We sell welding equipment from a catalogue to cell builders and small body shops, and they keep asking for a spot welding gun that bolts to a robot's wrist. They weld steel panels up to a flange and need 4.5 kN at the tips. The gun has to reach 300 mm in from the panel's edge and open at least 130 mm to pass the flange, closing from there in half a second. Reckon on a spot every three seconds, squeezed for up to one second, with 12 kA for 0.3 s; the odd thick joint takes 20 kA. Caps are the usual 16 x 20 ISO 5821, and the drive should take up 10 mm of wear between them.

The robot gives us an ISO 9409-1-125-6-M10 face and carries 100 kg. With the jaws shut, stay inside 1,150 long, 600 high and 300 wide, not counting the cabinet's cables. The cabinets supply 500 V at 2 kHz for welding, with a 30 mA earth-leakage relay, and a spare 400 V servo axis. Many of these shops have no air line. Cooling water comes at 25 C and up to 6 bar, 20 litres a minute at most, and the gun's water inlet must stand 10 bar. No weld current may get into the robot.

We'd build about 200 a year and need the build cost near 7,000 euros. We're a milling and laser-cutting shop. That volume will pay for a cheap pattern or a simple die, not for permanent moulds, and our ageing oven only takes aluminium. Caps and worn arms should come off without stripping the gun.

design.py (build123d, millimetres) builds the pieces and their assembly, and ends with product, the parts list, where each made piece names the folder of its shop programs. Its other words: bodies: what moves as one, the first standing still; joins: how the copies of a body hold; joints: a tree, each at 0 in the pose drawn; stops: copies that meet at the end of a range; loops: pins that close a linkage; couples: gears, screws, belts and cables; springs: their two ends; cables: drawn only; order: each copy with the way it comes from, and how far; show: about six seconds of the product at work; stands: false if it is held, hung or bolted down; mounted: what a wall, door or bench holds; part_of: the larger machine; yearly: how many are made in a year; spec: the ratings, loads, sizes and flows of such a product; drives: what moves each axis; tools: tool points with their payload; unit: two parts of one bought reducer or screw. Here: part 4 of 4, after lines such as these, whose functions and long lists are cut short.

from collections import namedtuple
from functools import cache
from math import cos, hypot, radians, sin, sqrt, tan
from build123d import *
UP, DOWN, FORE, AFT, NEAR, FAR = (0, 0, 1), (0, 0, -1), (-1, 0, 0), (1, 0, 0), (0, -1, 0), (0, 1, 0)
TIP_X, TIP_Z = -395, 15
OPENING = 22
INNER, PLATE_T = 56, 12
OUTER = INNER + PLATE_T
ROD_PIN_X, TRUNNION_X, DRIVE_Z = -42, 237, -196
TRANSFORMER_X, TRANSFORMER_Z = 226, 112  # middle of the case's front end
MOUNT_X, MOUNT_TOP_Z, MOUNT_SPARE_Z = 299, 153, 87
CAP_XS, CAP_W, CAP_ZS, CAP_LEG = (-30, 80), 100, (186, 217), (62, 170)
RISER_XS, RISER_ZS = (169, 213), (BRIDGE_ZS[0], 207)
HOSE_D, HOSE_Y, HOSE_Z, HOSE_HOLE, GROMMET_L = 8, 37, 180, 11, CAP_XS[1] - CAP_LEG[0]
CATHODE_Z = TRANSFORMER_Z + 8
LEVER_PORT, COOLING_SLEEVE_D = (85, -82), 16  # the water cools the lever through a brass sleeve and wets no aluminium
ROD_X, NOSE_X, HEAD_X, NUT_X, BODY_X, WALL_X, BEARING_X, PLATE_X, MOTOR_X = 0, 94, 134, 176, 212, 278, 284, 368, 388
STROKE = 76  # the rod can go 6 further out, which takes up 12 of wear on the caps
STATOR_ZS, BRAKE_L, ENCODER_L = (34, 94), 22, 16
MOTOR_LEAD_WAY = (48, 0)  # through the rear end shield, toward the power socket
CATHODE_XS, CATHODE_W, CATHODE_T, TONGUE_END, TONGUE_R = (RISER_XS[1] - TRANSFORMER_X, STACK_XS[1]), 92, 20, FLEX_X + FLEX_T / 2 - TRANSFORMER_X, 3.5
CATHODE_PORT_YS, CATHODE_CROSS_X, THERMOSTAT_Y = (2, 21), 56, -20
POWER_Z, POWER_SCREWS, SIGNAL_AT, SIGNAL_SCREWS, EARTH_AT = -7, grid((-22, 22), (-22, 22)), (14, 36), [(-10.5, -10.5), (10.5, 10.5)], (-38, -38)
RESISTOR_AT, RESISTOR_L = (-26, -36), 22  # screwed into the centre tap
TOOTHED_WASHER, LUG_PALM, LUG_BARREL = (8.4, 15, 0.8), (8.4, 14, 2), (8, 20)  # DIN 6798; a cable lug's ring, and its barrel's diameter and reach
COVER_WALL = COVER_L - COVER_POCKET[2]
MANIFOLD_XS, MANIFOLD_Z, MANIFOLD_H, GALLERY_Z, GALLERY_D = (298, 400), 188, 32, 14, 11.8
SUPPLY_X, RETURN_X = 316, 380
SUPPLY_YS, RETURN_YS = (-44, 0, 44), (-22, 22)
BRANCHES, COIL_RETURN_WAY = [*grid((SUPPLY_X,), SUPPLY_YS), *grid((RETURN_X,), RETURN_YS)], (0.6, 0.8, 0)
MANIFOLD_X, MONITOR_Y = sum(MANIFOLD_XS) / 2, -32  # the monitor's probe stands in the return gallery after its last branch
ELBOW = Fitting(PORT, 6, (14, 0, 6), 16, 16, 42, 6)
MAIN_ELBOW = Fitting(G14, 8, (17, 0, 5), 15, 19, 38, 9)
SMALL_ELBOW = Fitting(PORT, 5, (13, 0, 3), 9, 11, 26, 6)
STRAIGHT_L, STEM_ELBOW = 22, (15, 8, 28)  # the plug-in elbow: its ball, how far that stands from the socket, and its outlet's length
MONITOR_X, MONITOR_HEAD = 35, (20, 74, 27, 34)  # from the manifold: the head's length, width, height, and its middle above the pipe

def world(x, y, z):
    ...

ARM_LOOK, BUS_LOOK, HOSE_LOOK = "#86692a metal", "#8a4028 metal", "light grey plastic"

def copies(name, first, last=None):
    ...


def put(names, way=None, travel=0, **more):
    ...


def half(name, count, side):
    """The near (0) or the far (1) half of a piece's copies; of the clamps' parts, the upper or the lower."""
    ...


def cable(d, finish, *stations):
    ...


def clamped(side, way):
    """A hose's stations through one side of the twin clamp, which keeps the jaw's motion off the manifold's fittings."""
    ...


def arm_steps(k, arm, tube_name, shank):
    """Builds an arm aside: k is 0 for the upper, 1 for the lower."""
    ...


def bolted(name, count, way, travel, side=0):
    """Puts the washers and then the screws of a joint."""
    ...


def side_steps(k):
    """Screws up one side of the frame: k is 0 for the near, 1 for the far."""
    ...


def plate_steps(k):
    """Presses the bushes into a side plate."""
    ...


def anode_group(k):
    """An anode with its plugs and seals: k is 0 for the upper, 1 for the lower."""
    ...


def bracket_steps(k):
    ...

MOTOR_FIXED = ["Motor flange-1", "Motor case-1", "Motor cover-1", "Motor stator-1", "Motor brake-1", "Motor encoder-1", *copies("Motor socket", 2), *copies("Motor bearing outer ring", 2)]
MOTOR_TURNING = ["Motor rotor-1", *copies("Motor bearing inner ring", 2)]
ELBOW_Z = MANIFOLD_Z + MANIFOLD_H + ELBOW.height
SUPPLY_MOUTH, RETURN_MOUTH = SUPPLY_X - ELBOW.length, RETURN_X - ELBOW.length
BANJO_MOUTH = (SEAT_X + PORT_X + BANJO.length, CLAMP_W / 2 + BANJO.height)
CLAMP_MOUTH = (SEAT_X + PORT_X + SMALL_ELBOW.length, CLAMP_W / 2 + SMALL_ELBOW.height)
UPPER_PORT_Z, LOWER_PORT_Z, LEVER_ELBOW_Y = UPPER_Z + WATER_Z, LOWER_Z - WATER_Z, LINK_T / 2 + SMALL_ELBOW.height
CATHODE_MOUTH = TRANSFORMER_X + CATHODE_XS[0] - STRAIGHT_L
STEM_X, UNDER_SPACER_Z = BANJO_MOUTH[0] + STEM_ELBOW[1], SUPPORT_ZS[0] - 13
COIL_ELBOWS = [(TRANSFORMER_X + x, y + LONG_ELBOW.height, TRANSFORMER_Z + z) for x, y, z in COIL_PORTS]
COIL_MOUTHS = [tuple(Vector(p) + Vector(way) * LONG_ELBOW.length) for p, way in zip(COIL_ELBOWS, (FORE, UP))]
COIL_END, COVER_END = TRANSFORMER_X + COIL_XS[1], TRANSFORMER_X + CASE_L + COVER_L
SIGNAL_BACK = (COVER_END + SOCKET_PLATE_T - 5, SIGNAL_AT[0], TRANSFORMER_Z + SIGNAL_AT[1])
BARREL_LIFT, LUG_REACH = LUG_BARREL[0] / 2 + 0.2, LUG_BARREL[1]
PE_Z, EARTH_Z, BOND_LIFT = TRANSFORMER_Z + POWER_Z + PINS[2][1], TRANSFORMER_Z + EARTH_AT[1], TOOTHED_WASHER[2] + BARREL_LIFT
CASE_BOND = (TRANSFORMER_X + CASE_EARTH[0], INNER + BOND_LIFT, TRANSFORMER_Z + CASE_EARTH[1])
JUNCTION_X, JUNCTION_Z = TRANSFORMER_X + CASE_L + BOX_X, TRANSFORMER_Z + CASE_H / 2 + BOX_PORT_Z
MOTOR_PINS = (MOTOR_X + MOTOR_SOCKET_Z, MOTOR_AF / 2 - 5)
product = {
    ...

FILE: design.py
    # 6.4 N m on a 5 mm lead at 90% gives 7.2 kN; the amplifier limits the peak to 12 kN. 9.1 kN closes the caps with 4.5 kN.
    "drives": [{"joint": "stroke", "by": ["Motor stator-1", "Motor rotor-1"], "rated": 7200, "peak": 12000, "speed": 250, "brake": True}],
    "tools": [{"on": "Electrode cap-2", "at": world(TIP_X, 0, TIP_Z), "payload_kg": 0}],

    # Rails, all from the cabinets, whose cables end at the gun's sockets:
    #   weld: inverter behind its 160 A breaker and a 30 mA type B residual-current relay, 500 V 2 kHz, 150 A at 50% duty -> two contact pins -> coil block.
    #   PE, 16 mm2: third contact pin and the coils' screen -> earth terminal in the cover -> case -> far side plate.
    #     The centre tap is tied to PE by 1 kOhm: a fault from the primary to the arms drives 0.3 A through it and trips the relay (IEC 62135-1).
    #   secondary, 11.4 V, to 22 kA (11 kA mean a diode): diodes -> cathode plate -> flexible link -> riser -> bridge -> contact cap -> support -> upper arm
    #     -> work -> lower arm -> lever -> shunt -> tap bar.
    #   servo: amplifier, 400 V, 4.5 A rated and 14 A peak -> lower motor socket -> three phase leads -> stator.
    #   24 V, 0.9 A: the amplifier's brake output -> lower motor socket -> brake. 5 V, 0.2 A: its encoder input -> far motor socket -> encoder.
    #   24 V, 0.1 A: the weld timer's inputs -> signal socket -> thermal switch, the coil block's thermostat and current coil, flow monitor.
    #   The cell's two-channel stop button cuts the amplifier's torque, the brake's supply and the weld enable.
    # Hoses
    "cables": [
        cable(HOSE_D, HOSE_LOOK, ("frame", (SUPPLY_MOUTH, SUPPLY_YS[0], ELBOW_Z), FORE), ("frame", (244, -40, 209), (-0.1, 0.1, -1)), *[("frame", (x, -HOSE_Y, HOSE_Z), FORE) for x in (RISER_XS[1], 150)],
              ("frame", (119, -40, 149), DOWN), ("frame", (119, -42, 76), DOWN), ("frame", (88, -43, UNDER_SPACER_Z), FORE), ("frame", (-15, -47, UNDER_SPACER_Z), FORE),
              *[("frame", (STEM_X, -BANJO_MOUTH[1], z), UP) for z in (75, UPPER_PORT_Z - STEM_ELBOW[2])]),
        cable(HOSE_D, HOSE_LOOK, ("frame", (*CLAMP_MOUTH, UPPER_PORT_Z), AFT), *[("frame", (x, HOSE_Y, HOSE_Z), AFT) for x in (CAP_LEG[0], CAP_XS[1])], ("frame", (170, 35, 183), (1, -0.1, 0.1)),
              ("frame", (240, 2, 208), (1, -0.6, 0.6)), ("frame", (296, RETURN_YS[0], ELBOW_Z), AFT), ("frame", (RETURN_MOUTH, RETURN_YS[0], ELBOW_Z), AFT)),
        cable(HOSE_D, HOSE_LOOK, ("frame", (SUPPLY_MOUTH, SUPPLY_YS[2], ELBOW_Z), FORE), ("frame", (205, 46, 214), (-1, 0, -0.5)), *clamped(1, DOWN), ("frame", (140, 47, -60), DOWN),
              ("lever", (30, 49, -205), (-1, 0, -0.5)), ("lever", (*BANJO_MOUTH, LOWER_PORT_Z), FORE)),
        cable(HOSE_D, HOSE_LOOK, ("lever", (CLAMP_MOUTH[0], -CLAMP_MOUTH[1], LOWER_PORT_Z), AFT), ("lever", (-18, -49, -202), (1, 0, 1)), ("lever", (48, -42, -156), (1, 0.1, 0.7)),
              ("lever", (LEVER_PORT[0], -LEVER_ELBOW_Y, LEVER_PORT[1] - SMALL_ELBOW.length), UP)),
        # The return from the lever leaves aft and makes a loop 230 long, which bends no tighter than R34 over the jaw's stroke
        cable(HOSE_D, HOSE_LOOK, ("lever", (LEVER_PORT[0] + SMALL_ELBOW.length, LEVER_ELBOW_Y, LEVER_PORT[1]), AFT), ("lever", (152, LEVER_ELBOW_Y, -64), (0.65, 0, 0.76)),
              ("frame", (134, 31, 40), (-0.58, -0.05, 0.82)), *clamped(-1, UP), ("frame", (150, 34, 165), (1, 0.3, 0.1)), ("frame", (225, 50, 194), (1, 0.2, 0.3)),
              ("frame", (295, INNER + MAIN_ELBOW.height, MANIFOLD_Z + GALLERY_Z), AFT), ("frame", (RETURN_X - MAIN_ELBOW.length, INNER + MAIN_ELBOW.height, MANIFOLD_Z + GALLERY_Z), AFT)),
        cable(HOSE_D, HOSE_LOOK, ("frame", (SUPPLY_MOUTH, SUPPLY_YS[1], ELBOW_Z), FORE), ("frame", (205, -1, 212), (-1, 0, -0.7)), ("frame", (155, CATHODE_PORT_YS[0], 154), DOWN),
              ("frame", (CATHODE_MOUTH, CATHODE_PORT_YS[0], CATHODE_Z), AFT)),
        cable(HOSE_D, HOSE_LOOK, ("frame", (CATHODE_MOUTH, CATHODE_PORT_YS[1], CATHODE_Z), FORE), ("frame", (155, CATHODE_PORT_YS[1], 154), UP), ("frame", (205, 21, 212), (1, 0, 0.7)),
              ("frame", (262, 45, 209), (1, 0.6, -0.5)), ("frame", (315, 65, 183), (1, 0.1, -0.5)), ("frame", COIL_MOUTHS[0], AFT)),
        cable(HOSE_D, HOSE_LOOK, ("frame", COIL_MOUTHS[1], UP), ("frame", tuple(Vector(*BRANCHES[-1], ELBOW_Z) + Vector(COIL_RETURN_WAY) * ELBOW.length), -Vector(COIL_RETURN_WAY))),
        # The leads in the cover are long enough to be drawn out through the hatch; the signal leads share one plug on the socket's back
        cable(7, "green rubber", ("frame", (COIL_END + BARREL_LIFT, LUG_REACH, PE_Z), FAR), ("frame", (476, 42, 116), (0.3, 0, 1)), ("frame", (486, 19, 139), (0.3, -1, 0)),
              ("frame", (500, -15, 139), (0.45, -1, 0)), ("frame", (512, EARTH_AT[0], 115), (0.1, 0, -1)), ("frame", (COVER_END - COVER_WALL - BOND_LIFT, EARTH_AT[0], EARTH_Z + LUG_REACH), DOWN)),
        cable(2.4, "green rubber", ("frame", (COIL_END + RESISTOR_L, RESISTOR_AT[0], TRANSFORMER_Z + RESISTOR_AT[1]), AFT), ("frame", (498, -13, 72), FAR), ("frame", (482, 0, 71), FORE),
              ("frame", (COIL_END + 1.5, 0, PE_Z - LUG_PALM[1] / 2), UP)),
        cable(7, "green rubber", ("frame", (COVER_END + BARREL_LIFT, EARTH_AT[0], EARTH_Z - LUG_REACH), DOWN), ("frame", (524, -8, 28), (-0.2, 1, 0)), ("frame", (494, 62, 51), (-0.8, 0.2, 0.55)),
              ("frame", (CASE_BOND[0] + LUG_REACH, *CASE_BOND[1:]), FORE)),
        cable(7, "green rubber", ("frame", (CASE_BOND[0] - LUG_REACH, CASE_BOND[1] + LUG_PALM[2], CASE_BOND[2]), FORE), ("frame", (MOUNT_X + LUG_REACH, OUTER + BOND_LIFT, MOUNT_SPARE_Z), FORE)),
        cable(3, "white rubber", ("frame", (TRANSFORMER_X + CATHODE_XS[1] + 4.5, THERMOSTAT_Y - 4.5, CATHODE_Z), NEAR), ("frame", (312.5, -35.5, CATHODE_Z), NEAR), ("frame", (322, -45, CATHODE_Z), AFT),
              ("frame", (466, -45, CATHODE_Z), AFT), ("frame", (482, -42, 138), UP), ("frame", (490, -8, 154), (0.4, 1, 0)), ("frame", SIGNAL_BACK, AFT)),
        cable(4, "grey rubber", ("frame", (COIL_END, 30, 152), AFT), ("frame", (487, 36, 148), AFT), ("frame", (518, SIGNAL_BACK[1] + 1, SIGNAL_BACK[2]), (1, -0.25, 0)), ("frame", SIGNAL_BACK, AFT)),
        cable(4, "black rubber", ("frame", (MANIFOLD_XS[1] + MONITOR_X, MONITOR_Y + MONITOR_HEAD[1] / 2 - 3, MANIFOLD_Z + GALLERY_Z + MONITOR_HEAD[3]), FAR), ("frame", (482, 80, 212), (0.6, 0.2, -0.8)),
              ("frame", (JUNCTION_X, 55, JUNCTION_Z), NEAR), ("frame", (JUNCTION_X, 15, JUNCTION_Z), NEAR), ("frame", (JUNCTION_X, 0, JUNCTION_Z - 15), DOWN),
              ("frame", (JUNCTION_X, 1, 162), DOWN), ("frame", SIGNAL_BACK, AFT)),
        *[cable(2.4, "black rubber", ("actuator", (MOTOR_PINS[0], y, DRIVE_Z - MOTOR_PINS[1]), UP), ("actuator", (MOTOR_PINS[0] - 10, y, DRIVE_Z - MOTOR_LEAD_WAY[0]), FORE),
                ("actuator", (MOTOR_X + STATOR_ZS[1] + 10, y, DRIVE_Z - MOTOR_LEAD_WAY[0]), FORE)) for y in (-2.6, 0, 2.6)],
        cable(2.4, "red rubber", ("actuator", (MOTOR_PINS[0] + 3, 0, DRIVE_Z - MOTOR_PINS[1]), UP), ("actuator", (MOTOR_PINS[0], 0, DRIVE_Z - 40), UP)),
        cable(4, "green rubber", ("actuator", (MOTOR_PINS[0], MOTOR_PINS[1], DRIVE_Z), NEAR), ("actuator", (MOTOR_PINS[0] + 10, 24, DRIVE_Z), NEAR)),
    ],
    "order": [
        *plate_steps(1), put("Support insulator-2", NEAR, 10),
        {"group": "support", "steps": [put("Upper support-1"), put(half("Spacer dowel", 2, 0), NEAR, 25), put(half("Spacer dowel", 2, 1), FAR, 25), put("Spacer-1", NEAR, 25), put("Spacer-2", FAR, 25),
                                       put("Hose clamp-1", AFT, 10), put("Hose clamp screw-1", AFT, 50)]},
        put("@support", NEAR, 20), put("Support insulator-1", NEAR, 10),
        {"group": "transformer", "steps": [
            put("Transformer case-1"), put("Saddle-1", DOWN, 10), put(copies("Saddle screw", 4), DOWN, 50),
            {"group": "active part", "steps": [
                put("Coil block-1"), put("Protective resistor-1", AFT, 15),
                {"group": "lower stack", "steps": [
                    put("Stack bottom plate-1"), put("Stack spring-2", UP, 10), put("Thrust disc-2", UP, 10), put("Stack insulator-2", UP, 10),
                    anode_group(1), put("@anode 2", UP, 10), put(copies("Tie sleeve", 4), UP, 40), put("Diode frame-2", UP, 60), put("Diode-2", UP, 60),
                    {"group": "cathode", "steps": [put("Cathode plate-1"), put("Cathode plug-1", FAR, 15), put("Thermal switch-1", AFT, 10)]},
                    put("@cathode", UP, 55), put("Diode frame-1", UP, 35), put("Diode-1", UP, 35)]},
                put("@lower stack", path=[[0, 0, -1], [-40, 0, 0]]), anode_group(0), put("@anode 1", UP, 30), put("Stack insulator-1", UP, 15), put("Thrust disc-1", UP, 15),
                put("Stack spring-1", UP, 15), put("Stack top plate-1", UP, 10), put(copies("Tie screw", 4), DOWN, 110), *bolted("Anode", 2, UP, 40), *bolted("Anode", 2, DOWN, 40, 1),
                put("Tap bar-1", DOWN, 20), *bolted("Tap bar", 4, DOWN, 35)]},
            put("@active part", FORE, 280), put(copies("Coil screw", 4), DOWN, 25), put("Front plate-1", FORE, 80), put(copies("Front screw", 4), FORE, 25),
            put("Cathode bedding-1", in_place="poured"), put("Tap bar bedding-1", in_place="poured"), put(copies("Cathode fitting", 2), FORE, 10), put(copies("Coil elbow", 2), FAR, 25),
            put("Flexible link-1", UP, 45), *bolted("Link", 2, FORE, 50),
            {"group": "cover", "steps": [
                put("Rear cover-1"), put("Earth lug-2", AFT, 10), put("Earth terminal-1", AFT, 25), put("Toothed washer-1", FORE, 20), put("Earth lug-3", FORE, 20), put("Earth nut-1", FORE, 20),
                put("Junction box-1", UP, 10), put(copies("Box screw", 2), UP, 45), put("Blanking plug-1", NEAR, 10), put("Gland-1", FAR, 10)]},
            put("@cover", AFT, 30), put(copies("Cover screw", 4), AFT, 70), put("Earth lug-1", AFT, 70), put(copies("Contact pin", 3), AFT, 80),
            {"group": "sockets", "steps": [
                put("Socket plate-1"), put("Power socket-1", AFT, 10), put(copies("Power socket screw", 4), AFT, 45), put("Signal socket-1", AFT, 10), put(copies("Signal socket screw", 2), AFT, 35)]},
            put("@sockets", AFT, 45), put(copies("Socket plate screw", 4), AFT, 50),
            *[put(c, FAR, 25) for c in ("Toothed washer-2", "Earth lug-4", "Earth lug-5", "Earth washer-1", "Case earth screw-1")], put(copies("Manifold foot", 4), UP, 10),
            {"group": "manifold", "steps": [
                put("Manifold-1"), put("Gallery plug-1", FAR, 10), put("Flow monitor-1", AFT, 25), put(copies("Main elbow", 2), NEAR, 15), put("Return elbow-1", FAR, 15)]},
            put("@manifold", UP, 20), put(copies("Manifold screw", 4), UP, 60), put(copies("Branch elbow", 5), UP, 15)]},
        put("@transformer", UP, 150),
        {"group": "near plate", "steps": plate_steps(0)},
        put("@near plate", NEAR, 50), *side_steps(0), *side_steps(1), *[put(c, FAR, 30) for c in ("Toothed washer-3", "Earth lug-6", "Earth washer-2", "Frame earth screw-1")],
        {"group": "contact cap", "steps": [put("Contact cap-1"), put("Grommet-1", AFT, 25)]},
        put("@contact cap", UP, 30), *bolted("Contact", 4, UP, 55),
        {"group": "riser", "steps": [put("Riser-1"), put("Grommet-2", FORE, 25), put("Grommet-3", AFT, 25)]},
        put("@riser", UP, 20), put("Bus bridge-1", UP, 70), *bolted("Tab", 2, UP, 35), *bolted("Bridge", 2, UP, 85),
        *arm_steps(0, "Upper arm-1", "Upper inner tube-1", "Upper shank-1"),
        {"group": "lever", "steps": [
            put("Lever-1"), put("Pivot liner-1", NEAR, 30), put("Pivot liner-2", FAR, 30), put("Pivot bush-1", NEAR, 30), put("Pivot collar-1", FAR, 40), put("Pivot bush-2", FAR, 30),
            put("Pivot seal-1", NEAR, 10), put("Pivot seal-2", FAR, 10), put("Cooling sleeve-1", NEAR, 60), put("Lever elbow-1", NEAR, 10), put("Lever elbow-2", FAR, 10),
            *arm_steps(1, "Lower arm-1", "Lower inner tube-1", "Lower shank-1")]},
        put("@lever", path=[[0, 0, -60], [-300, 0, 0]]), put("Pivot shaft-1", NEAR, 170), put("Grease nipple-1", NEAR, 10),
        put("Keeper-1", UP, 10), put("Keeper-2", DOWN, 10), put(copies("Keeper screw", 4), NEAR, 20),
        put("Shunt-1", path=[[0, 0, -15], [0, 0, -20]]), *[step for k in (1, 0) for step in (put(f"Shunt strap-{k + 1}", DOWN, 10), put(half("Shunt screw", 2, k), DOWN, 45))],
        put("Cross block-1", DOWN, 30), *[put(copies(f"Frame {name}", 3 * k + 1, 3 * k + 2), way, 30) for k, way in enumerate((NEAR, FAR)) for name in ("washer", "screw")],
        {"group": "actuator", "steps": [
            put("Actuator body-1"), put("Trunnion bush-1", NEAR, 20), put("Trunnion bush-2", FAR, 20), put("Breather-1", UP, 10), put("Buffer-1", FORE, 70), put("Striker ring-1", FORE, 70),
            *[put([f"Thrust bearing outer ring-{k}", f"Thrust bearing inner ring-{k}"], AFT, 90) for k in (1, 2)],
            {"group": "ram", "steps": [
                put("Push rod-1"), put("Guide ring-1", FORE, 150), put(["Ball screw-1", "Ball nut-1"], AFT, 60), put(copies("Nut screw", 6), AFT, 180)]},
            put("@ram", FORE, 140), put("Locknut-1", AFT, 60), put("Bearing retainer-1", AFT, 60), put(copies("Retainer screw", 6), AFT, 70),
            put("Screw key-1", path=[[0, 0, -8], [60, 0, 0]]), put("Screw hub-1", AFT, 50), put("Port plug-1", FAR, 15), put("Spider-1", AFT, 30),
            {"group": "nose", "steps": [put("Actuator nose-1"), put("Guide bush-1", AFT, 160), put("Wiper-1", FORE, 10), put("Wiper plate-1", FORE, 10), put(copies("Wiper screw", 4), FORE, 15)]},
            put("@nose", FORE, 260), put(copies("Nose screw", 4), FORE, 140),
            {"group": "eye", "steps": [put("Rod eye-1"), put("Eye bush-1", NEAR, 15), put("Eye bush-2", FAR, 15), put("Screw nipple-1", DOWN, 10)]},
            put("@eye", FORE, 30), put("Motor plate-1", AFT, 10), put(copies("Motor plate screw", 4), AFT, 35),
            {"group": "motor", "steps": [put([*MOTOR_FIXED, *MOTOR_TURNING]), put("Motor key-1", DOWN, 10), put("Motor hub-1", FORE, 25)]},
            put("@motor", AFT, 50), put(copies("Motor screw", 4), AFT, 190)]},
        put("@actuator", AFT, 400), put("Trunnion pin-1", NEAR, 35), put("Trunnion pin-2", FAR, 35), put(half("Trunnion screw", 4, 0), NEAR, 25), put(half("Trunnion screw", 4, 1), FAR, 25),
        put("Trunnion nipple-1", NEAR, 10), put("Trunnion nipple-2", FAR, 10), put("Rod pin-1", NEAR, 70), put("Keeper-3", AFT, 10), put(copies("Keeper screw", 5, 6), NEAR, 20),
        *bracket_steps(0), *bracket_steps(1), put("Flange plate-1", AFT, 50),
        *[step for k, way in enumerate((NEAR, FAR)) for step in (put(half("Ear dowel", 2, k), way, 50), put(half("Ear washer", 3, k), way, 10), put(half("Ear screw", 3, k), way, 50))],
    ],
    "show": [{"move": {"stroke": STROKE}, "seconds": 1.2}, {"move": {"stroke": 10}, "seconds": 0.8}, {"move": {"stroke": 0}, "seconds": 0.5}, {"move": {"stroke": 0}, "seconds": 0.4},
             *[{"move": {"stroke": stroke}, "seconds": seconds} for spot in range(2) for stroke, seconds in ((25, 0.5), (0, 0.6), (0, 0.4))]],
    "spec": {
        "grams": 80000,
        "size": [1035, None, None],
        "volts": 500,
        "mates": [["Flange plate-1", "PCD 125"]],
        "work": [{"drive": "stroke", "by": "motor", "out": "jaw", "travel": OPENING, "newtons": 4500 * -TIP_X, "rated": 12000}],  # the squeeze lasts under a second and draws on the peak
        "loads": [{"on": "Electrode cap-1", "newtons": 4500, "way": list(UP), "at": world(TIP_X, 0, TIP_Z)}, {"on": "Electrode cap-2", "newtons": 4500, "way": list(DOWN), "at": world(TIP_X, 0, TIP_Z)},
                  {"in": "Manifold-1", "bar": 10}],
        "flows": [{"of": "water", "bar": 6, "in": world(BANJO_MOUTH[0] - 16, -s * BANJO_MOUTH[1], z), "out": world(CLAMP_MOUTH[0] - 16, s * CLAMP_MOUTH[1], z), "bore": 3}
                  for s, z in ((1, UPPER_PORT_Z), (-1, LOWER_PORT_Z))]
                 + [{"of": "water", "bar": 6, "in": world(CATHODE_MOUTH + 16, CATHODE_PORT_YS[0], CATHODE_Z), "out": world(CATHODE_MOUTH + 16, CATHODE_PORT_YS[1], CATHODE_Z), "bore": 5},
                    {"of": "water", "bar": 6, "in": world(*COIL_ELBOWS[0]), "out": world(*COIL_ELBOWS[1]), "bore": 5}],
    },
}
